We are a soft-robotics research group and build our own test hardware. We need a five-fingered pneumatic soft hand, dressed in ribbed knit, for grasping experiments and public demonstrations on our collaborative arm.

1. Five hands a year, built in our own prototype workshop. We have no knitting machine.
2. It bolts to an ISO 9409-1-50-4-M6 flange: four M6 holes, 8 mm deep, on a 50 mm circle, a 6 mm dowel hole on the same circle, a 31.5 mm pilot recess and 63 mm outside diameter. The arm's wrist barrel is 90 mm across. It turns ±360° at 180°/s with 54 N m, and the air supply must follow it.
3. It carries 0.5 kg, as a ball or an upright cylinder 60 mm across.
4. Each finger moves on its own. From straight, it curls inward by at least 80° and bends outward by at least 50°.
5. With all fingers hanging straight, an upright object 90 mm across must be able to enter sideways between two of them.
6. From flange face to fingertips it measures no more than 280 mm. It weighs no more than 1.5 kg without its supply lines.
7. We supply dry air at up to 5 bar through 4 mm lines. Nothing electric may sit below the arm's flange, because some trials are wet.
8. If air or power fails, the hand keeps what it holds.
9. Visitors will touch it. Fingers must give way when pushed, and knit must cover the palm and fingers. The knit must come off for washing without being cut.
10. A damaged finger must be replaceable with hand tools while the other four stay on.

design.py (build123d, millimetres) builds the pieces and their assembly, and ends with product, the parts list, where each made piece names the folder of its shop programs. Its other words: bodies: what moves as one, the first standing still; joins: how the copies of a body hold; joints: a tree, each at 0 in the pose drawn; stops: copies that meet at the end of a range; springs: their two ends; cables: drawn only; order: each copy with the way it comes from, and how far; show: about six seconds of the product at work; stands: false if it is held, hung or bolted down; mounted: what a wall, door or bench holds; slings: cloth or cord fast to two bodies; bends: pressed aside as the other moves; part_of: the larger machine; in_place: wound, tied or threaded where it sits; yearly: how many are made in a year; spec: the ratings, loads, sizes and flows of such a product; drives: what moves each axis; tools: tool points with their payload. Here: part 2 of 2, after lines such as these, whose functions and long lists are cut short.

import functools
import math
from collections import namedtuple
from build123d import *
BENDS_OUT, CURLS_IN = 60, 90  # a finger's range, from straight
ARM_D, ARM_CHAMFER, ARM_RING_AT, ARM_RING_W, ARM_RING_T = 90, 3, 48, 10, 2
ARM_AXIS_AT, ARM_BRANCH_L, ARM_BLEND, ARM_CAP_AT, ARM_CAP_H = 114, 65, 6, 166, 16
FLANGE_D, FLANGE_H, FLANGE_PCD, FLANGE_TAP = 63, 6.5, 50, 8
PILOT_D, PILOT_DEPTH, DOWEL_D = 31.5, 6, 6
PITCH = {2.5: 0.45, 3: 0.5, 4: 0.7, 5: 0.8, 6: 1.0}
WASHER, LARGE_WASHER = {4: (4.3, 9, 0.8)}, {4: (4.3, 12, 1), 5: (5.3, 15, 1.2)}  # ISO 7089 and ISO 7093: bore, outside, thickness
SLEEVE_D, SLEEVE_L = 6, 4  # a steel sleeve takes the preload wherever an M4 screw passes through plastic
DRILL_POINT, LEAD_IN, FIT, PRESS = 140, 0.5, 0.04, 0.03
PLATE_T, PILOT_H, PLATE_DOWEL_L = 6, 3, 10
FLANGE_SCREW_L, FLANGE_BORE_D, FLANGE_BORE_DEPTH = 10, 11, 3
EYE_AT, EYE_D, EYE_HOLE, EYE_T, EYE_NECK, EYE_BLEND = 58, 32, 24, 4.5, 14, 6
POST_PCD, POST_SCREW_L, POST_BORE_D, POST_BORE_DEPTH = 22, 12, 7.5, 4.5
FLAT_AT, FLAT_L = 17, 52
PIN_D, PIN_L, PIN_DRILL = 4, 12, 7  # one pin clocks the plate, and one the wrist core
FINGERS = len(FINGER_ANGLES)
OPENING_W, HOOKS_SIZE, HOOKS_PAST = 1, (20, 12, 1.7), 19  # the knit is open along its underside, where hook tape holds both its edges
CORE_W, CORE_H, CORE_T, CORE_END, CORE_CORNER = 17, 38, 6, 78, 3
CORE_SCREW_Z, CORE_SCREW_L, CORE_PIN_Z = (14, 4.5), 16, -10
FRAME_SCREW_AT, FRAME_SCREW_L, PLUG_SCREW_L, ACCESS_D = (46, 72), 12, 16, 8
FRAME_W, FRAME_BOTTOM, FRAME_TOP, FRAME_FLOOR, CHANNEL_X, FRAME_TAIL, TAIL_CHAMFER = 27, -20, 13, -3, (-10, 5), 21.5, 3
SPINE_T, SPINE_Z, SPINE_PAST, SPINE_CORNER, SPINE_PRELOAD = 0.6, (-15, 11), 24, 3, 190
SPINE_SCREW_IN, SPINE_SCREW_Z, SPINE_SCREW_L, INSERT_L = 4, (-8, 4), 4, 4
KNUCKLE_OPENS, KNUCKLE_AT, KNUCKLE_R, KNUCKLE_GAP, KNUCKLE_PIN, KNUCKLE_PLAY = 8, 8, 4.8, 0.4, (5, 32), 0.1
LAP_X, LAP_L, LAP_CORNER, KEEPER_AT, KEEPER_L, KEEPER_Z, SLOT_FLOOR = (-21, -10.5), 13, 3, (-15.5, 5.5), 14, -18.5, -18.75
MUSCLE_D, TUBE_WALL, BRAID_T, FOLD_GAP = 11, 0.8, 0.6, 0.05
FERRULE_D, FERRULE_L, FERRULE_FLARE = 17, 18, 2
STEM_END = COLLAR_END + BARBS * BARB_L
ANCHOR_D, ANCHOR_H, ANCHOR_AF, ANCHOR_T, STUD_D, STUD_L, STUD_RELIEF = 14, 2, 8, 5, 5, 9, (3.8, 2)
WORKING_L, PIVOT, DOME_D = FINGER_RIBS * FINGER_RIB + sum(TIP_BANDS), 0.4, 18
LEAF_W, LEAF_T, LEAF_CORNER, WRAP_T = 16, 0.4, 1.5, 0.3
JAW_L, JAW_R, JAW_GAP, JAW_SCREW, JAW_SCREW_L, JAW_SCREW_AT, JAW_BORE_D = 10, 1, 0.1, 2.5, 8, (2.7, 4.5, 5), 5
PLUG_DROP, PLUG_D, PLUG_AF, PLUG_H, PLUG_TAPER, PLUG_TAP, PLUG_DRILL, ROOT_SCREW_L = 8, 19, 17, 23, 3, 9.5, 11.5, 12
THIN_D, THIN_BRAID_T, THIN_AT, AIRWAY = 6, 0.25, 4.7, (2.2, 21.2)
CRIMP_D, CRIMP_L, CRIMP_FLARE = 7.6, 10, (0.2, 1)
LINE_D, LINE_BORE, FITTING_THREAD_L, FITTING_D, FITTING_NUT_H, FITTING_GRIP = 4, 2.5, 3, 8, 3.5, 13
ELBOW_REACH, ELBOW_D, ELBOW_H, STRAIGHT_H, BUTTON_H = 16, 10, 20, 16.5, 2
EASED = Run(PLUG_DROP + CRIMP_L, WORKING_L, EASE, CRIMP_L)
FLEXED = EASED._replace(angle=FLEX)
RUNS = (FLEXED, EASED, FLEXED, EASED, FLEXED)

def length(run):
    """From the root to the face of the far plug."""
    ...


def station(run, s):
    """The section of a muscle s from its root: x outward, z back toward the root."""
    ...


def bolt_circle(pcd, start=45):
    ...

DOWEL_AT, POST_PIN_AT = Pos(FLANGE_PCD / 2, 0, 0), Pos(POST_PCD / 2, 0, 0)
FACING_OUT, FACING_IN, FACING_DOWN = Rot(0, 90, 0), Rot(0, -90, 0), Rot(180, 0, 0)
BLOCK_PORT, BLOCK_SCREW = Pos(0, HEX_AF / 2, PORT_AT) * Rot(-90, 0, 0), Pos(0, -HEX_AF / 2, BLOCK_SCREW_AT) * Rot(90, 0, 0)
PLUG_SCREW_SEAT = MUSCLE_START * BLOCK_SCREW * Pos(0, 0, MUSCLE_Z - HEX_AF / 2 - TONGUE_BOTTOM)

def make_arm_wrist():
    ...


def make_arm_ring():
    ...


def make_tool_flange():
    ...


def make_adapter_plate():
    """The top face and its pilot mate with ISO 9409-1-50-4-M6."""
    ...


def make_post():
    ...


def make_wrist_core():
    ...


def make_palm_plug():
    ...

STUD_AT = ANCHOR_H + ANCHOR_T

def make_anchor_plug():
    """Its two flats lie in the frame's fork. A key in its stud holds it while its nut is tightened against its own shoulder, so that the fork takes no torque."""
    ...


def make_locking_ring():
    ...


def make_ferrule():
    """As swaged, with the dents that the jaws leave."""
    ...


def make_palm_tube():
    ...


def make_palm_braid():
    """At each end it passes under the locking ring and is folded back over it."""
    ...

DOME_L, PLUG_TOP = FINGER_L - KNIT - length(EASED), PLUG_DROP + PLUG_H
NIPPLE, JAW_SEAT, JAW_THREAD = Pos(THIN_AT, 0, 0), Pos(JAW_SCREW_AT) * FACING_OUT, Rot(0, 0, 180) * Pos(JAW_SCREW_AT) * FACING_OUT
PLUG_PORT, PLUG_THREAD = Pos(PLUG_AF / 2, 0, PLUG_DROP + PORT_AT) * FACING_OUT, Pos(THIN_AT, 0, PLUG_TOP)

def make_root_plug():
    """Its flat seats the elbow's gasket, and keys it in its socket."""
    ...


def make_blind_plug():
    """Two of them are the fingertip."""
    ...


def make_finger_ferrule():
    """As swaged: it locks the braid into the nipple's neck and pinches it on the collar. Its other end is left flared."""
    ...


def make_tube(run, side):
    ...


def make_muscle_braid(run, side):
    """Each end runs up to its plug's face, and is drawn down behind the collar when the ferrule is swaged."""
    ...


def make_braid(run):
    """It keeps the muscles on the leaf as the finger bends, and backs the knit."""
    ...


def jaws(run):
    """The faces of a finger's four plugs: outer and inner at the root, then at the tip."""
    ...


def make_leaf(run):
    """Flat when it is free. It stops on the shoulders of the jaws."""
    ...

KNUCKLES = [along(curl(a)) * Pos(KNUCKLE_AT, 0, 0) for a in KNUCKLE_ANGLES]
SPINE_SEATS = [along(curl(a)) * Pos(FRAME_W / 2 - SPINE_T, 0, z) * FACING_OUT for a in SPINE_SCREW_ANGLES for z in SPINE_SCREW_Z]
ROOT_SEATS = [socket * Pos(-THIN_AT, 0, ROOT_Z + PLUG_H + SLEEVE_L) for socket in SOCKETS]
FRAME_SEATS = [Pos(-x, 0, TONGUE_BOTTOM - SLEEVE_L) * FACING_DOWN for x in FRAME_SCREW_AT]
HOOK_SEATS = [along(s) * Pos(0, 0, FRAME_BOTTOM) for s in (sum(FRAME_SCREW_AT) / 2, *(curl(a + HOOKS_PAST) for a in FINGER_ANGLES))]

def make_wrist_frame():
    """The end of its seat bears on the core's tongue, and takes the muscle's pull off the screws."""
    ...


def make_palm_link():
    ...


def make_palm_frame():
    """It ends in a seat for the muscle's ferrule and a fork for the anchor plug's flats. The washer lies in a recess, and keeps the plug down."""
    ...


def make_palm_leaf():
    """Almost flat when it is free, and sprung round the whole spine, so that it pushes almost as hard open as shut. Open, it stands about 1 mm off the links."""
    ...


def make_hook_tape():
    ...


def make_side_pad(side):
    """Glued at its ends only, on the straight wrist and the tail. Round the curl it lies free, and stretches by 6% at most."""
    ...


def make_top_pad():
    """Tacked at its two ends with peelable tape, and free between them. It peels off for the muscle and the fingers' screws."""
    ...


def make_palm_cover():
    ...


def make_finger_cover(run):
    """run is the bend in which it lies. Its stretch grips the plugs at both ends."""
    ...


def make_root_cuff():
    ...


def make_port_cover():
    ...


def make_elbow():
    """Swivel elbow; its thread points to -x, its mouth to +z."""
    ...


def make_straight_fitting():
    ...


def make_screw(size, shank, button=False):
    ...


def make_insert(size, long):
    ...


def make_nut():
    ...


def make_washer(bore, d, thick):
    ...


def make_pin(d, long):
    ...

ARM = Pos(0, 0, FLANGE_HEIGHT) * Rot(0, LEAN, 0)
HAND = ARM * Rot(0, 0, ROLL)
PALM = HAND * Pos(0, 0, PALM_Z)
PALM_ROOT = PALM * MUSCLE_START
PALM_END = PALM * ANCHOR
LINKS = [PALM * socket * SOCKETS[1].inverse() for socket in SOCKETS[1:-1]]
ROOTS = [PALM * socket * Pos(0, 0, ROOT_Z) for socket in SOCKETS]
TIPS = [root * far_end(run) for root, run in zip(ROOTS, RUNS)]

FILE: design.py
ROOT_PLUGS, BLIND_PLUGS = ([root * jaw for root, run in zip(ROOTS, RUNS) for jaw in jaws(run)[k:k + 2]] for k in (0, 2))
PORTS = [plug * Pos(PLUG_PORT.position) for plug in ROOT_PLUGS]
WRIST_PORT = PALM_ROOT * BLOCK_PORT
EASED_ROOTS, FLEXED_ROOTS = ([root for root, run in zip(ROOTS, RUNS) if run == kind] for kind in (EASED, FLEXED))


def copies(piece, places):
    return [place * piece for place in places]


if __name__ == "__main__":
    assembly = Compound(children=[
        ARM * make_arm_wrist(),  # Arm wrist-1
        *copies(make_arm_ring(), [ARM * Pos(0, 0, ARM_RING_AT), ARM * Pos(ARM_BRANCH_L, 0, ARM_AXIS_AT) * FACING_IN]),  # Arm ring
        HAND * make_tool_flange(),  # Tool flange-1
        HAND * make_adapter_plate(),  # Adapter plate-1
        HAND * DOWEL_AT * Pos(0, 0, -PLATE_DOWEL_L / 2) * make_pin(DOWEL_D, PLATE_DOWEL_L),  # Flange pin-1
        *copies(make_screw(6, FLANGE_SCREW_L, button=True), [HAND * p * Pos(0, 0, FLANGE_BORE_DEPTH - PLATE_T) * FACING_DOWN for p in bolt_circle(FLANGE_PCD)]),  # Flange screw
        HAND * Pos(0, 0, -PLATE_T) * make_post(),  # Post-1
        *copies(make_screw(4, POST_SCREW_L), [HAND * p * Pos(0, 0, PILOT_H - POST_BORE_DEPTH) for p in bolt_circle(POST_PCD)]),  # Post screw
        HAND * POST_PIN_AT * Pos(0, 0, -PLATE_T - PIN_L / 2) * make_pin(PIN_D, PIN_L),  # Post pin-1
        PALM * make_wrist_core(),  # Wrist core-1
        PALM * Pos(-FLAT_AT - PIN_L / 2, 0, CORE_PIN_Z) * FACING_OUT * make_pin(PIN_D, PIN_L),  # Core pin-1
        *copies(make_screw(5, CORE_SCREW_L), [PALM * Pos(-FLAT_AT - CORE_T, 0, z) * FACING_IN for z in CORE_SCREW_Z]),  # Core screw
        PALM * make_wrist_frame(),  # Wrist frame-1
        *copies(make_palm_link(), LINKS),  # Palm link
        PALM * make_palm_frame(),  # Palm frame-1
        *copies(make_pin(*KNUCKLE_PIN), [PALM * p * Pos(0, 0, FRAME_TOP - LEAD_IN - KNUCKLE_PIN[1]) for p in KNUCKLES]),  # Knuckle pin
        *copies(make_pin(PIN_D, KEEPER_L), [PALM * p * Pos(*KEEPER_AT, KEEPER_Z) for p in KNUCKLES]),  # Keeper pin
        PALM * make_palm_leaf(),  # Palm leaf-1
        *copies(make_insert(3, INSERT_L), [PALM * p for p in SPINE_SEATS]),  # Insert
        *copies(make_screw(3, SPINE_SCREW_L, button=True), [PALM * p * Pos(0, 0, SPINE_T) for p in SPINE_SEATS]),  # Leaf screw
        *copies(make_washer(WASHER[4][0], SLEEVE_D, SLEEVE_L), [PALM * p * Pos(0, 0, -SLEEVE_L) for p in ROOT_SEATS + FRAME_SEATS]),  # Screw sleeve
        *copies(make_washer(*LARGE_WASHER[4]), [PALM * p for p in FRAME_SEATS]),  # Frame washer
        *copies(make_screw(4, FRAME_SCREW_L, button=True), [PALM * p * Pos(0, 0, LARGE_WASHER[4][2]) for p in FRAME_SEATS]),  # Frame screw
        PALM * PLUG_SCREW_SEAT * make_screw(4, PLUG_SCREW_L),  # Plug screw-1
        *copies(make_washer(*WASHER[4]), [PALM * p for p in ROOT_SEATS]),  # Washer
        *copies(make_screw(4, ROOT_SCREW_L, button=True), [PALM * p * Pos(0, 0, WASHER[4][2]) for p in ROOT_SEATS]),  # Root screw
        *copies(make_root_plug(), ROOT_PLUGS),  # Root plug
        *copies(make_blind_plug(), BLIND_PLUGS),  # Blind plug
        *copies(make_finger_ferrule(), [plug * NIPPLE for plug in ROOT_PLUGS + BLIND_PLUGS]),  # Finger ferrule
        *copies(make_screw(JAW_SCREW, JAW_SCREW_L), [plug * JAW_SEAT for plug in ROOT_PLUGS + BLIND_PLUGS]),  # Jaw screw
        *copies(make_leaf(EASED), EASED_ROOTS),  # Finger leaf
        *copies(make_tube(EASED, 1), EASED_ROOTS),  # Finger outer tube
        *copies(make_tube(EASED, -1), EASED_ROOTS),  # Finger inner tube
        *copies(make_muscle_braid(EASED, 1), EASED_ROOTS),  # Finger outer braid
        *copies(make_muscle_braid(EASED, -1), EASED_ROOTS),  # Finger inner braid
        *copies(make_braid(EASED), EASED_ROOTS),  # Finger braid
        *copies(make_finger_cover(EASED), EASED_ROOTS),  # Finger cover
        *copies(make_leaf(FLEXED), FLEXED_ROOTS),  # Flexed leaf
        *copies(make_tube(FLEXED, 1), FLEXED_ROOTS),  # Flexed outer tube
        *copies(make_tube(FLEXED, -1), FLEXED_ROOTS),  # Flexed inner tube
        *copies(make_muscle_braid(FLEXED, 1), FLEXED_ROOTS),  # Flexed outer braid
        *copies(make_muscle_braid(FLEXED, -1), FLEXED_ROOTS),  # Flexed inner braid
        *copies(make_braid(FLEXED), FLEXED_ROOTS),  # Flexed braid
        *copies(make_finger_cover(FLEXED), FLEXED_ROOTS),  # Flexed cover
        PALM_ROOT * make_palm_plug(),  # Palm plug-1
        PALM_END * make_anchor_plug(),  # Anchor plug-1
        PALM_END * Pos(0, 0, STUD_AT) * make_washer(*LARGE_WASHER[STUD_D]),  # Anchor washer-1
        PALM_END * Pos(0, 0, STUD_AT + LARGE_WASHER[STUD_D][2]) * make_nut(),  # Anchor nut-1
        *copies(make_locking_ring(), [PALM_ROOT, PALM_END]),  # Locking ring
        *copies(make_ferrule(), [PALM_ROOT, PALM_END]),  # Ferrule
        PALM_ROOT * make_palm_tube(),  # Palm tube-1
        PALM_ROOT * make_palm_braid(),  # Palm braid-1
        *copies(make_hook_tape(), [PALM * p for p in HOOK_SEATS]),  # Hook tape
        PALM * make_side_pad(1),  # Outer pad-1
        PALM * make_side_pad(-1),  # Inner pad-1
        PALM * Pos(0, 0, FRAME_TOP) * make_top_pad(),  # Top pad-1
        PALM * make_palm_cover(),  # Palm cover-1
        *copies(make_root_cuff(), ROOTS),  # Root cuff
        *copies(make_elbow(), PORTS),  # Elbow
        *copies(make_port_cover(), PORTS),  # Port cover
        WRIST_PORT * make_straight_fitting(),  # Straight fitting-1
    ])


# ---------------------------------------------------------------- air lines
# Supply: dry air, about 15 l/min, from a cabinet of its own on 24 V. The hand carries nothing electric.
# Regulators give 0.4 MPa to the inner muscles and the palm and 0.3 MPa to the outer muscles; a relief valve opens at 0.5 MPa.
# Each of the 11 lines has a check valve, a fill valve, a vent valve and a pressure sensor. Fill and vent valves are 2/2 and shut without current.
# The arm's stop button cuts their 24 V and shuts off the supply. At a stop, or when air or power fails, every line thus keeps its air and
# the hand keeps its load. It lets go only on command, or by the vent valves' hand buttons.
# Lines 1 to 10 feed the outer and the inner muscle of fingers 1 to 5, line 11 the palm's. All are polyurethane, 4 x 2.5.
# The roll joint is powered, braked and read through the arm.
# The bundle has about 250 mm of slack along the forearm, to wrap round the wrist for a turn each way; it is drawn only up to the wrist

BUNDLE = [(-66, 0, 150), (-EYE_AT, 0, -4), (-74, 18, -34), (-112, 44, -47), (-168, 32, -52)]  # in the hand's frame
STRANDS = [(-1.5, 0), (-1.5, -1), (-0.5, 0), (-0.5, -1), (0.5, -1), (-1, 1), (0, 1), (0.5, 0), (1.5, 0), (1, 1), (0, -2)]
ARCHES = [  # for each finger line: how many points it stays in the bundle, and the points of its own arch
    (3, []), (2, [(-80, -12, -36)]),
    (4, [(-158, 12, -44)]), (4, [(-136, -20, -38)]),
    (5, [(-196, -22, -50), (-196, -75, -42)]), (5, [(-190, -20, -44), (-170, -56, -28)]),
    (5, [(-203, -14, -43), (-196, -72, -22), (-146, -125, -35)]), (5, [(-200, -18, -38), (-187, -64, -21), (-146, -86, -30)]),
    (5, [(-213, -14, -44), (-195, -70, -11), (-137, -84, -1), (-62, -112, -32)]),
    (5, [(-210, -10, -39), (-194, -62, -12), (-139, -72, -3), (-90, -70, -21)]),
]


def point(place, *at):
    return [round(v, 2) for v in (place * Pos(*at)).position]


def shift(place, *by):
    return [round(v, 4) for v in (place * Pos(*by)).position - place.position]


def way(place, *direction):
    return shift(place, *Vector(*direction).normalized())


def air_line(strand, stays, arch, mouth, body):
    """From the arm through the eye, along the bundle and over its own arch into the fitting at mouth."""
    route = [Vector(p) for p in BUNDLE[:stays]] + [Vector(p) for p in arch] + [(HAND.inverse() * mouth).position]
    heads = [Vector(0, 0, -1), Vector(0, 0, -1), *(((b - a).normalized() + (c - b).normalized()).normalized() for a, b, c in zip(route[1:], route[2:], route[3:])), Vector(0, 0, -1)]
    for k in range(stays):
        side = heads[k].cross(Vector(0, 1, 0)).normalized()
        route[k] += (side.cross(heads[k]) * strand[0] - side * 0.87 * (strand[1] + 0.5)) * (LINE_D + 0.3)
    bodies = ["arm"] + ["hand"] * (len(route) - 2) + [body]
    return {"d": LINE_D, "finish": "clear", "through": [[b, point(HAND, p), way(HAND, h)] for b, p, h in zip(bodies, route, heads)]}


ROOT_BODIES = ["hand", "palm link 1", "palm link 2", "palm link 3", "palm end"]
LINES = [air_line(STRANDS[k], *ARCHES[k], port * Pos(ELBOW_REACH, 0, ELBOW_H), ROOT_BODIES[k // 2]) for k, port in enumerate(PORTS)]
LINES += [air_line(STRANDS[-1], 2, [], WRIST_PORT * Pos(0, 0, STRAIGHT_H), "hand")]


# ---------------------------------------------------------------- the product


def named(piece, *numbers):
    return [f"{piece}-{n}" for n in numbers]


def made(folder, material, finish, **more):
    return {"folder": folder, "material": material, "finish": finish, **more}


def thread(size, male, start, end):
    return {"male": male, "d": size, "pitch": PITCH[size], "from": list(start), "to": list(end)}


def rubber_tube(lying, d=THIN_D):
    return {"bought": f"butyl rubber tube {d} x {TUBE_WALL}, {lying}", "material": "rubber", "finish": "black rubber"}


def large_washer(size):
    return {"bought": "large washer ISO 7093, {} x {} x {}".format(*LARGE_WASHER[size]), "material": "stainless steel", "finish": "stainless steel"}


def braid(lying, d=THIN_D, lay=22):
    return {"bought": f"aramid braided sleeving {d} mm, {lay} degree lay, {lying}", "material": "fabric", "finish": "#c9a94a fabric"}


def lacing_tape(lying):
    return {"bought": f"aramid lacing tape, flat braided band 4 x {WRAP_T}, 1.3 m, {lying}", "material": "fabric", "finish": "#c9a94a fabric"}


Finger = namedtuple("Finger", "name root run leaf muscles wrap cover")
Muscle = namedtuple("Muscle", "name number tube braid plugs ferrules screws")


def finger(k):
    """Its muscles are the outer, then the inner. Their plugs, ferrules and screws are the root's, then the tip's."""
    run = RUNS[k - 1]
    n, kind = RUNS[:k].count(run), "Flexed" if run == FLEXED else "Finger"
    muscles = [Muscle(f"finger {k} {side}", m, f"{kind} {side} tube-{n}", f"{kind} {side} braid-{n}", [f"Root plug-{m}", f"Blind plug-{m}"],
                      named("Finger ferrule", m, m + 2 * FINGERS), named("Jaw screw", m, m + 2 * FINGERS)) for side, m in (("outer", 2 * k - 1), ("inner", 2 * k))]
    return Finger(f"finger {k}", ROOTS[k - 1], run, f"{kind} leaf-{n}", muscles, f"{kind} braid-{n}", f"{kind} cover-{n}")


EACH = range(1, FINGERS + 1)
FINGER = {k: finger(k) for k in EACH}
FRAMES, PADS = ["Wrist frame-1", *named("Palm link", 1, 2, 3), "Palm frame-1"], ["Outer pad-1", "Inner pad-1", "Top pad-1"]
PALM_SOFT = ["Palm tube-1", "Palm braid-1", "Palm cover-1", *PADS]
PALM_ENDS = [["Palm plug-1", "Locking ring-1", "Ferrule-1"], ["Anchor plug-1", "Locking ring-2", "Ferrule-2"]]


def finger_end(k, end):
    return [piece for m in FINGER[k].muscles for piece in (m.plugs[end], m.ferrules[end], m.screws[end])]


def on_frame(k):
    """A frame, its pins, and the root of the finger that it carries."""
    pins = [f"Knuckle pin-{k}"] * (k < FINGERS) + [f"Keeper pin-{k - 1}"] * (k > 1)
    return [FRAMES[k - 1], *pins, f"Hook tape-{k + 1}", *finger_end(k, 0), f"Screw sleeve-{k}", f"Washer-{k}", f"Root screw-{k}", f"Root cuff-{k}",
            *named("Elbow", 2 * k - 1, 2 * k), *named("Port cover", 2 * k - 1, 2 * k)]


def soft(k):
    return [*(piece for m in FINGER[k].muscles for piece in (m.tube, m.braid)), FINGER[k].wrap, FINGER[k].cover]


def finger_joins(k):
    f = FINGER[k]
    swaged = [[piece, ferrule, "crimp"] for m in f.muscles for plug, ferrule in zip(m.plugs, m.ferrules) for piece in (m.braid, plug)]
    return swaged + [[f.wrap, m.braid, "tie"] for m in f.muscles] + [[f"Root cuff-{k}", f.cover, "sew"]]


def finger_joints(k):
    """A finger has no pivot: it is one even bend. Its tip turns about a point inside the working length, and its middle half as far about the start of it."""
    f = FINGER[k]
    span = [f.run.angle - BENDS_OUT, f.run.angle + CURLS_IN]
    bend = {"type": "hinge", "on": ROOT_BODIES[k - 1], "axis": way(f.root, 0, 1, 0), "flexes": f.leaf}
    return [{"name": f"{f.name} middle", "moves": f"{f.name} middle", "at": point(f.root, 0, 0, -f.run.lead), "range": [a / 2 for a in span], **bend},
            {"name": f.name, "moves": f"{f.name} tip", "at": point(f.root, 0, 0, -f.run.lead - PIVOT * WORKING_L), "range": span, **bend}]


def finger_drives(k):
    """At 0.4 MPa the inner muscle pulls with 85 N, 4.7 mm or more from the leaf. That leaves 0.33 N m where the tips meet, and 3.9 N at a tip on a 60 mm cylinder.
    Free, the finger curls 92 degrees and bends 59 outward. There the idle muscle's braid draws taut and stops it: at 0.5 MPa it curls 104 degrees."""
    f, rating = FINGER[k], {"rated": 0.3, "peak": 0.4}
    root, tip = f.muscles[1].plugs
    return [{"joint": f"{f.name} middle", "by": [root, f.leaf], "speed": 90, **rating},
            {"joint": f.name, "by": [f.leaf, tip], "with": f"{f.name} middle", "speed": 180, **rating}]


def palm_joint(n):
    return {"name": PALM_JOINTS[n], "type": "hinge", "on": ROOT_BODIES[n], "moves": ROOT_BODIES[n + 1], "at": point(PALM * KNUCKLES[n], 0, 0, 0), "axis": PALM_AXIS,
            "range": [-KNUCKLE_OPENS, 0], "flexes": "Palm leaf-1"}


def palm_stops(n):
    return [{"joint": PALM_JOINTS[n], "at": 0, "between": FRAMES[n:n + 2]}, {"joint": PALM_JOINTS[n], "at": -KNUCKLE_OPENS, "between": [f"Keeper pin-{n + 1}", FRAMES[n]]}]


def palm_drives():
    rating = {"speed": 5, **PALM_RATING}
    return [{"joint": "palm", "by": ["Palm plug-1", "Palm leaf-1"], "with": "palm 2", **rating}, {"joint": "palm 2", "by": ["Palm link-1", "Palm leaf-1"], **rating},
            {"joint": "palm 3", "by": ["Palm leaf-1", "Palm link-3"], **rating}, {"joint": "palm 4", "by": ["Palm leaf-1", "Anchor plug-1"], "with": "palm 3", **rating}]


def put(names, place=None, direction=None, travel=30):
    return {"put": names, "from": way(place, *direction), "travel": travel} if place else {"put": names}


def muscle_steps(m):
    """As a hose is made up: braid and ferrules go onto the tube, a nipple is pushed into each end, and the ferrules are swaged. It is then tried for leaks."""
    faces = (ROOT_PLUGS[m.number - 1], BLIND_PLUGS[m.number - 1])
    return {"group": m.name, "steps": [put([m.tube]), {"put": [m.braid], "along": m.tube},
                                       *(put([piece], face, (0, 0, 1), CRIMP_L + 2) for pieces in (m.ferrules, m.plugs) for piece, face in zip(pieces, faces))]}


def finger_steps(k):
    """On the bench. The elbows are tightened on the bare plugs, before any knit goes on, and the flat braid is wound on while the muscles are swollen."""
    f = FINGER[k]
    (outer, inner), middle = f.muscles, f.root * station(f.run, length(f.run) / 2)
    screws = [put([screw], plugs[m.number - 1], (1, 0, 0), 15) for m in f.muscles for screw, plugs in zip(m.screws, (ROOT_PLUGS, BLIND_PLUGS))]
    return {"group": f.name, "steps": [
        put([f"@{inner.name}"]), put([f.leaf], middle, (1, 0, 0)), put([f"@{outer.name}"], middle, (1, 0, 0)), *screws, {"put": [f.wrap], "in_place": "wound"},
        *(put([f"Elbow-{m.number}"], PORTS[m.number - 1], (1, 0, 0), 10) for m in f.muscles),
        {"put": [f"Root cuff-{k}"], "along": inner.plugs[0]}, {"put": [f.cover], "along": f.wrap},
        {"put": named("Port cover", outer.number, inner.number), "in_place": "threaded"}]}  # stretched round the elbow's corner


def palm_muscle_steps():
    """The braid and both ferrules pass over the anchor plug, whose head is smaller than their bores."""
    return {"group": "palm muscle", "steps": [
        put(["Palm plug-1"]), put(["Palm tube-1"], PALM_ROOT, (0, 0, -1), STEM_END), put(["Anchor plug-1"], PALM_END, (0, 0, 1), STEM_END + 2),
        {"put": ["Palm braid-1"], "in_place": "threaded"}, {"put": named("Locking ring", 1, 2), "in_place": "opened"},
        *({"put": [ferrule], "along": "Palm braid-1"} for ferrule in named("Ferrule", 1, 2))]}


def spine_steps():
    links = [step for n, place in enumerate(KNUCKLES) for step in (put([FRAMES[n + 1]], PALM * place, (0, 1, 0), 20),
                                                                   put([f"Knuckle pin-{n + 1}", f"Keeper pin-{n + 1}"], HAND, (0, 0, 1), 40))]
    return {"group": "spine", "steps": [
        put([FRAMES[0]]), *links, *(put([f"Insert-{n + 1}"], PALM * seat, (0, 0, 1), 10) for n, seat in enumerate(SPINE_SEATS)),
        put(["Palm leaf-1"], HAND, (0, 0, 1)), *(put([f"Leaf screw-{n + 1}"], PALM * seat, (0, 0, 1), 10) for n, seat in enumerate(SPINE_SEATS)),
        put(named("Screw sleeve", *EACH), HAND, (0, 0, 1)), put(named("Screw sleeve", 6, 7), HAND, (0, 0, -1)), put(named("Hook tape", 1, *(k + 1 for k in EACH)), HAND, (0, 0, -1))]}


def air(fitting, chamber):
    return {"of": "air", "bar": 5, "in": point(fitting, 0, 0, 0), "out": point(chamber, 0, 0, 0), "bore": 1.5}


def pose(roll=0, palm=0, curls=None):
    """Joint values for that opening of the whole palm, and for those curls of the fingers, counted from straight."""
    turns = {f.name: curl + f.run.angle for f, curl in zip(FINGER.values(), curls)}
    knuckles = {name: palm / len(KNUCKLES) for name in PALM_JOINTS}
    return {"tool roll": roll, **knuckles, **turns, **{f"{name} middle": turn / 2 for name, turn in turns.items()}}


ARM_JOINT = "UR10e wrist 3 joint: servo actuator with strain wave gear, brake, encoders and tool flange"
ALUMINIUM, STAINLESS, SPRING = "aluminium 6061-T6", "stainless steel 303", "stainless spring steel 301"
RIBBED, PLAIN = "#ecdedc fabric", "#f2f2f4 fabric"
PALM_AXIS = way(PALM, 0, 0, 1)
PALM_JOINTS = ["palm", "palm 2", "palm 3", "palm 4"]
PALM_RATING = {"rated": 1.6, "peak": 2.3}
STUD = thread(STUD_D, True, (0, 0, STUD_AT + STUD_L), (0, 0, STUD_AT + STUD_RELIEF[1]))

product = {
    "name": "Five-fingered pneumatic soft hand",
    "yearly": 5,
    "part_of": "collaborative robot arm",
    "pieces": {
        "Arm wrist": {"bought": ARM_JOINT, "material": "aluminium", "finish": "#55595e paint", "grams": 1950},
        "Arm ring": {"bought": ARM_JOINT, "material": "plastic", "finish": "black plastic", "grams": 8},
        "Tool flange": {"bought": ARM_JOINT, "material": "aluminium", "finish": "aluminium", "grams": 615,
                        "threads": [thread(6, False, point(p, 0, 0, 0), point(p, 0, 0, FLANGE_TAP)) for p in bolt_circle(FLANGE_PCD)]},
        "Adapter plate": made("adapter_plate", ALUMINIUM, "aluminium"),
        "Post": made("post", ALUMINIUM, "aluminium"),
        "Wrist core": made("wrist_core", ALUMINIUM, "#181818 anodised"),
        "Wrist frame": made("wrist_frame", "PETG", "#50545a plastic"),
        "Palm link": made("palm_link", "PETG", "#50545a plastic"),
        "Palm frame": made("palm_frame", "PETG", "#50545a plastic"),
        "Root plug": made("root_plug", ALUMINIUM, "aluminium"),
        "Palm plug": made("palm_plug", STAINLESS, "stainless steel"),
        "Blind plug": made("blind_plug", ALUMINIUM, "aluminium"),
        "Anchor plug": made("anchor_plug", STAINLESS, "stainless steel", threads=[STUD]),
        "Locking ring": made("locking_ring", "stainless steel 304", "stainless steel"),
        "Ferrule": made("ferrule", "aluminium 6061-T4", "aluminium", set=True),
        "Finger ferrule": made("finger_ferrule", "aluminium 6061-T4", "aluminium", set=True),
        # All leaves are of 1.4310 strip in temper +C1900, with polished edges, which endures about 550 MPa reversed
        # A finger's sees 500 MPa at full curl and 330 bent outward (Goodman sum 0.8), and up to 770 from straight to a full grip (0.9); the palm's 550 to 660 (0.4).
        "Finger leaf": made("finger_leaf", SPRING, "stainless steel", flexible=True),
        "Flexed leaf": made("flexed_leaf", SPRING, "stainless steel", flexible=True),
        "Palm leaf": made("palm_leaf", SPRING, "stainless steel", flexible=True),
        "Finger outer tube": rubber_tube("finger length, outer side"),
        "Finger inner tube": rubber_tube("finger length, inner side"),
        "Flexed outer tube": rubber_tube("finger length, outer side of a flexed finger"),
        "Flexed inner tube": rubber_tube("finger length, inner side of a flexed finger"),
        "Palm tube": rubber_tube("palm length", MUSCLE_D),
        "Finger outer braid": braid("finger length, outer side"),
        "Finger inner braid": braid("finger length, inner side"),
        "Flexed outer braid": braid("finger length, outer side of a flexed finger"),
        "Flexed inner braid": braid("finger length, inner side of a flexed finger"),
        "Palm braid": braid("palm length", MUSCLE_D, 25),
        "Finger braid": lacing_tape("for a finger"),
        "Flexed braid": lacing_tape("for a flexed finger"),
        "Hook tape": {"bought": "self-adhesive hook tape, {} wide, cut {} long".format(*HOOKS_SIZE), "material": "fabric", "finish": PLAIN},
        "Outer pad": made("outer_pad", "foam", "#d8d8d0 foam"),
        "Inner pad": made("inner_pad", "foam", "#d8d8d0 foam"),
        "Top pad": made("top_pad", "foam", "#d8d8d0 foam"),
        "Palm cover": made("palm_cover", "fabric", RIBBED),
        "Finger cover": made("finger_cover", "fabric", RIBBED),
        "Flexed cover": made("flexed_cover", "fabric", RIBBED),
        "Root cuff": made("root_cuff", "fabric", PLAIN),
        "Port cover": made("port_cover", "fabric", PLAIN),

        "Elbow": {"bought": "push-in swivel elbow M5 for 4 mm tube, with gasket, 1 MPa", "material": "brass", "finish": "nickel", "grams": 5,
                  "threads": [thread(5, True, (0, 0, 0), (-FITTING_THREAD_L, 0, 0))]},
        "Straight fitting": {"bought": "push-in straight fitting M5 for 4 mm tube, hexagon socket, with gasket, 1 MPa", "material": "brass", "finish": "nickel", "grams": 3,
                             "threads": [thread(5, True, (0, 0, 0), (0, 0, -FITTING_THREAD_L))]},
        # The screws are bought with a locking patch on their threads
        "Flange screw": {"bought": f"ISO7380 M6x{FLANGE_SCREW_L}"},
        "Post screw": {"bought": f"ISO4762 M4x{POST_SCREW_L}"},
        "Core screw": {"bought": f"ISO4762 M5x{CORE_SCREW_L}"},
        "Frame screw": {"bought": f"ISO7380 M4x{FRAME_SCREW_L}"},
        "Plug screw": {"bought": f"ISO4762 M4x{PLUG_SCREW_L}"},
        "Root screw": {"bought": f"ISO7380 M4x{ROOT_SCREW_L}"},
        "Jaw screw": {"bought": f"ISO4762 M{JAW_SCREW}x{JAW_SCREW_L}"},
        "Leaf screw": {"bought": f"ISO7380 M3x{SPINE_SCREW_L}"},
        "Insert": {"bought": f"INSERT M3x{INSERT_L}"},
        "Screw sleeve": {"bought": f"plain spacer for M4, {SLEEVE_D} x {SLEEVE_L}", "material": "stainless steel", "finish": "stainless steel"},
        "Frame washer": large_washer(4),
        "Washer": {"bought": "ISO7089 M4"},
        "Anchor washer": large_washer(STUD_D),
        "Anchor nut": {"bought": f"ISO7040 M{STUD_D}"},
        "Flange pin": {"bought": f"ISO2338 {DOWEL_D}x{PLATE_DOWEL_L}"},
        "Post pin": {"bought": f"ISO2338 {PIN_D}x{PIN_L}"},
        "Core pin": {"bought": f"ISO2338 {PIN_D}x{PIN_L}"},
        "Knuckle pin": {"bought": "ISO2338 {}x{}".format(*KNUCKLE_PIN)},
        "Keeper pin": {"bought": f"ISO2338 {PIN_D}x{KEEPER_L}"},
    },
    "bodies": {
        "arm": ["Arm wrist-1", *named("Arm ring", 1, 2)],
        "hand": ["Tool flange-1", "Adapter plate-1", "Flange pin-1", *named("Flange screw", 1, 2, 3, 4), "Post-1", "Post pin-1", *named("Post screw", 1, 2, 3, 4),
                 "Wrist core-1", "Core pin-1", *named("Core screw", 1, 2), *named("Frame screw", 1, 2), *named("Frame washer", 1, 2), *named("Screw sleeve", 6, 7),
                 "Plug screw-1", "Straight fitting-1", "Hook tape-1", *named("Insert", 1, 2), *named("Leaf screw", 1, 2), *PALM_ENDS[0], *on_frame(1)],
        "palm link 1": on_frame(2),
        "palm link 2": [*on_frame(3), "Palm leaf-1", *PALM_SOFT],
        "palm link 3": on_frame(4),
        "palm end": [*on_frame(FINGERS), *named("Insert", 3, 4), *named("Leaf screw", 3, 4), *PALM_ENDS[1], "Anchor washer-1", "Anchor nut-1"],
        **{f"finger {k} middle": [FINGER[k].leaf, *soft(k)] for k in EACH},
        **{f"finger {k} tip": finger_end(k, 1) for k in EACH},
    },
    "joins": [["Flange pin-1", "Adapter plate-1", "press"], ["Post pin-1", "Adapter plate-1", "press"], ["Core pin-1", "Wrist core-1", "press"],
              *([f"Knuckle pin-{n}", FRAMES[n - 1], "press"] for n in EACH[:-1]), *([f"Keeper pin-{n}", FRAMES[n], "press"] for n in EACH[:-1]),
              *([pad, frame, "glue"] for pad in PADS for frame in (FRAMES[0], FRAMES[-1])),  # on the straight wrist and the tail only
              *([f"Hook tape-{n + 1}", frame, "glue"] for n, frame in enumerate([FRAMES[0], *FRAMES])),
              *([f"Insert-{n + 1}", FRAMES[-(n // 2)], "press"] for n in range(4)),  # knurled, and melted in
              *([piece, ferrule, "crimp"] for plug, _, ferrule in PALM_ENDS for piece in ("Palm braid-1", plug)), *(join for k in EACH for join in finger_joins(k))],
    "joints": [
        {"name": "tool roll", "type": "hinge", "on": "arm", "moves": "hand", "at": point(HAND, 0, 0, ARM_RING_AT), "axis": PALM_AXIS, "range": [-360, 360]},
        *(palm_joint(n) for n in range(len(KNUCKLES))),
        *(joint for k in EACH for joint in finger_joints(k)),
    ],
    "stops": [stop for n in range(len(KNUCKLES)) for stop in palm_stops(n)],
    "springs": [{"copy": "Palm leaf-1", "from": ["hand", point(PALM * SPINE_SEATS[0], 0, 0, 0)], "to": ["palm end", point(PALM * SPINE_SEATS[2], 0, 0, 0)]}],
    "bends": [*([piece, link] for piece in ("Palm leaf-1", *PALM_SOFT) for link in (FRAMES[1], FRAMES[3])),
              *(["Palm cover-1", m.plugs[0]] for k in (2, 4) for m in FINGER[k].muscles)],
    "slings": [*([piece, "hand", "palm end"] for piece in PALM_SOFT), *([piece, ROOT_BODIES[k - 1], f"finger {k} tip"] for k in EACH for piece in soft(k))],
    "drives": [{"joint": "tool roll", "by": ["Arm wrist-1", "Tool flange-1"], "rated": 54, "peak": 54, "speed": 180, "brake": True},
               *palm_drives(), *(drive for k in EACH for drive in finger_drives(k))],
    # 0.5 kg: five tips hold 5 N on a plain cylinder at a friction of 0.3, and more where they close under a ball
    "tools": [{"on": f"Blind plug-{2 * k}", "at": point(TIPS[k - 1], 0, 0, DOME_L - DOME_D / 2), "payload_kg": 0.5 / FINGERS} for k in EACH],
    "cables": LINES,
    "order": [
        *(muscle_steps(m) for k in EACH for m in FINGER[k].muscles),
        *(finger_steps(k) for k in EACH),
        palm_muscle_steps(),
        spine_steps(),
        {"group": "plate", "steps": [put(["Adapter plate-1"]), put(["Flange pin-1", "Post pin-1"], HAND, (0, 0, 1))]},
        {"group": "post", "steps": [put(["Post-1"]), put(["@plate"], HAND, (0, 0, 1)), put(named("Post screw", 1, 2, 3, 4), HAND, (0, 0, 1))]},
        {"group": "core", "steps": [put(["Wrist core-1"]), put(["Core pin-1"], HAND, (1, 0, 0))]},
        put(["Arm wrist-1", *named("Arm ring", 1, 2), "Tool flange-1"]),
        put(["@post"], HAND, (0, 0, -1)),
        put(named("Flange screw", 1, 2, 3, 4), HAND, (0, 0, -1)),
        put(["@core"], HAND, (-1, 0, 0)),
        put(named("Core screw", 1, 2), HAND, (-1, 0, 0)),
        put(["@spine"], HAND, (0, 0, -1), 50),
        *(put(named(piece, 1, 2), HAND, (0, 0, -1)) for piece in ("Frame washer", "Frame screw")),
        put([f"@finger {k}" for k in EACH], HAND, (0, 0, -1), 40),
        *(put(named(piece, *EACH), HAND, (0, 0, 1)) for piece in ("Washer", "Root screw")),
        put(["@palm muscle"], HAND, (0, 0, 1)),
        put(["Plug screw-1"], HAND, (0, 0, -1)),
        *(put([piece], PALM_END, (0, 0, 1), STUD_L + 1) for piece in ("Anchor washer-1", "Anchor nut-1")),
        put(["Straight fitting-1"], HAND, (0, 0, 1), 20),
        *(put([pad], HAND, (0, 0, 1)) for pad in PADS),
        {"put": ["Palm cover-1"], "in_place": "wound"},  # laid on from above, wrapped round the palm, and pressed onto the hook tape between the fingers
    ],
    "show": [
        {"move": pose(-20, -12, (-20, -20, -30, -20, -30)), "seconds": 1.2},
        {"move": pose(-20, 0, (24, 24, 24, 24, 24)), "seconds": 1.2},
        {"move": pose(20, 0, (24, 24, 24, 24, 24)), "seconds": 1},
        {"move": pose(20, 0, (26, 26, -BENDS_OUT, 26, 26)), "seconds": 0.8},
        {"move": pose(0, 0, (-15, -10, 55, -10, -20)), "seconds": 1},
        {"move": pose(0, 0, [-run.angle for run in RUNS]), "seconds": 0.8},
    ],
    "spec": {
        "grams": 900 + 2580,
        "mates": [["Adapter plate-1", "PCD 50"]],
        "loads": [{"in": plug, "bar": 5} for plug in ("Root plug-1", "Palm plug-1")],
        "flows": [*(air(port * Pos(ELBOW_REACH, 0, ELBOW_H - FITTING_GRIP - 1), plug * NIPPLE * Pos(0, 0, -CRIMP_L - 2)) for port, plug in zip(PORTS, ROOT_PLUGS)),
                  air(WRIST_PORT * Pos(0, 0, STRAIGHT_H - FITTING_GRIP - 1), PALM_ROOT * Pos(0, 0, -FERRULE_L))],
    },
    "stands": False,
    "mounted": ["Arm wrist-1"],
}
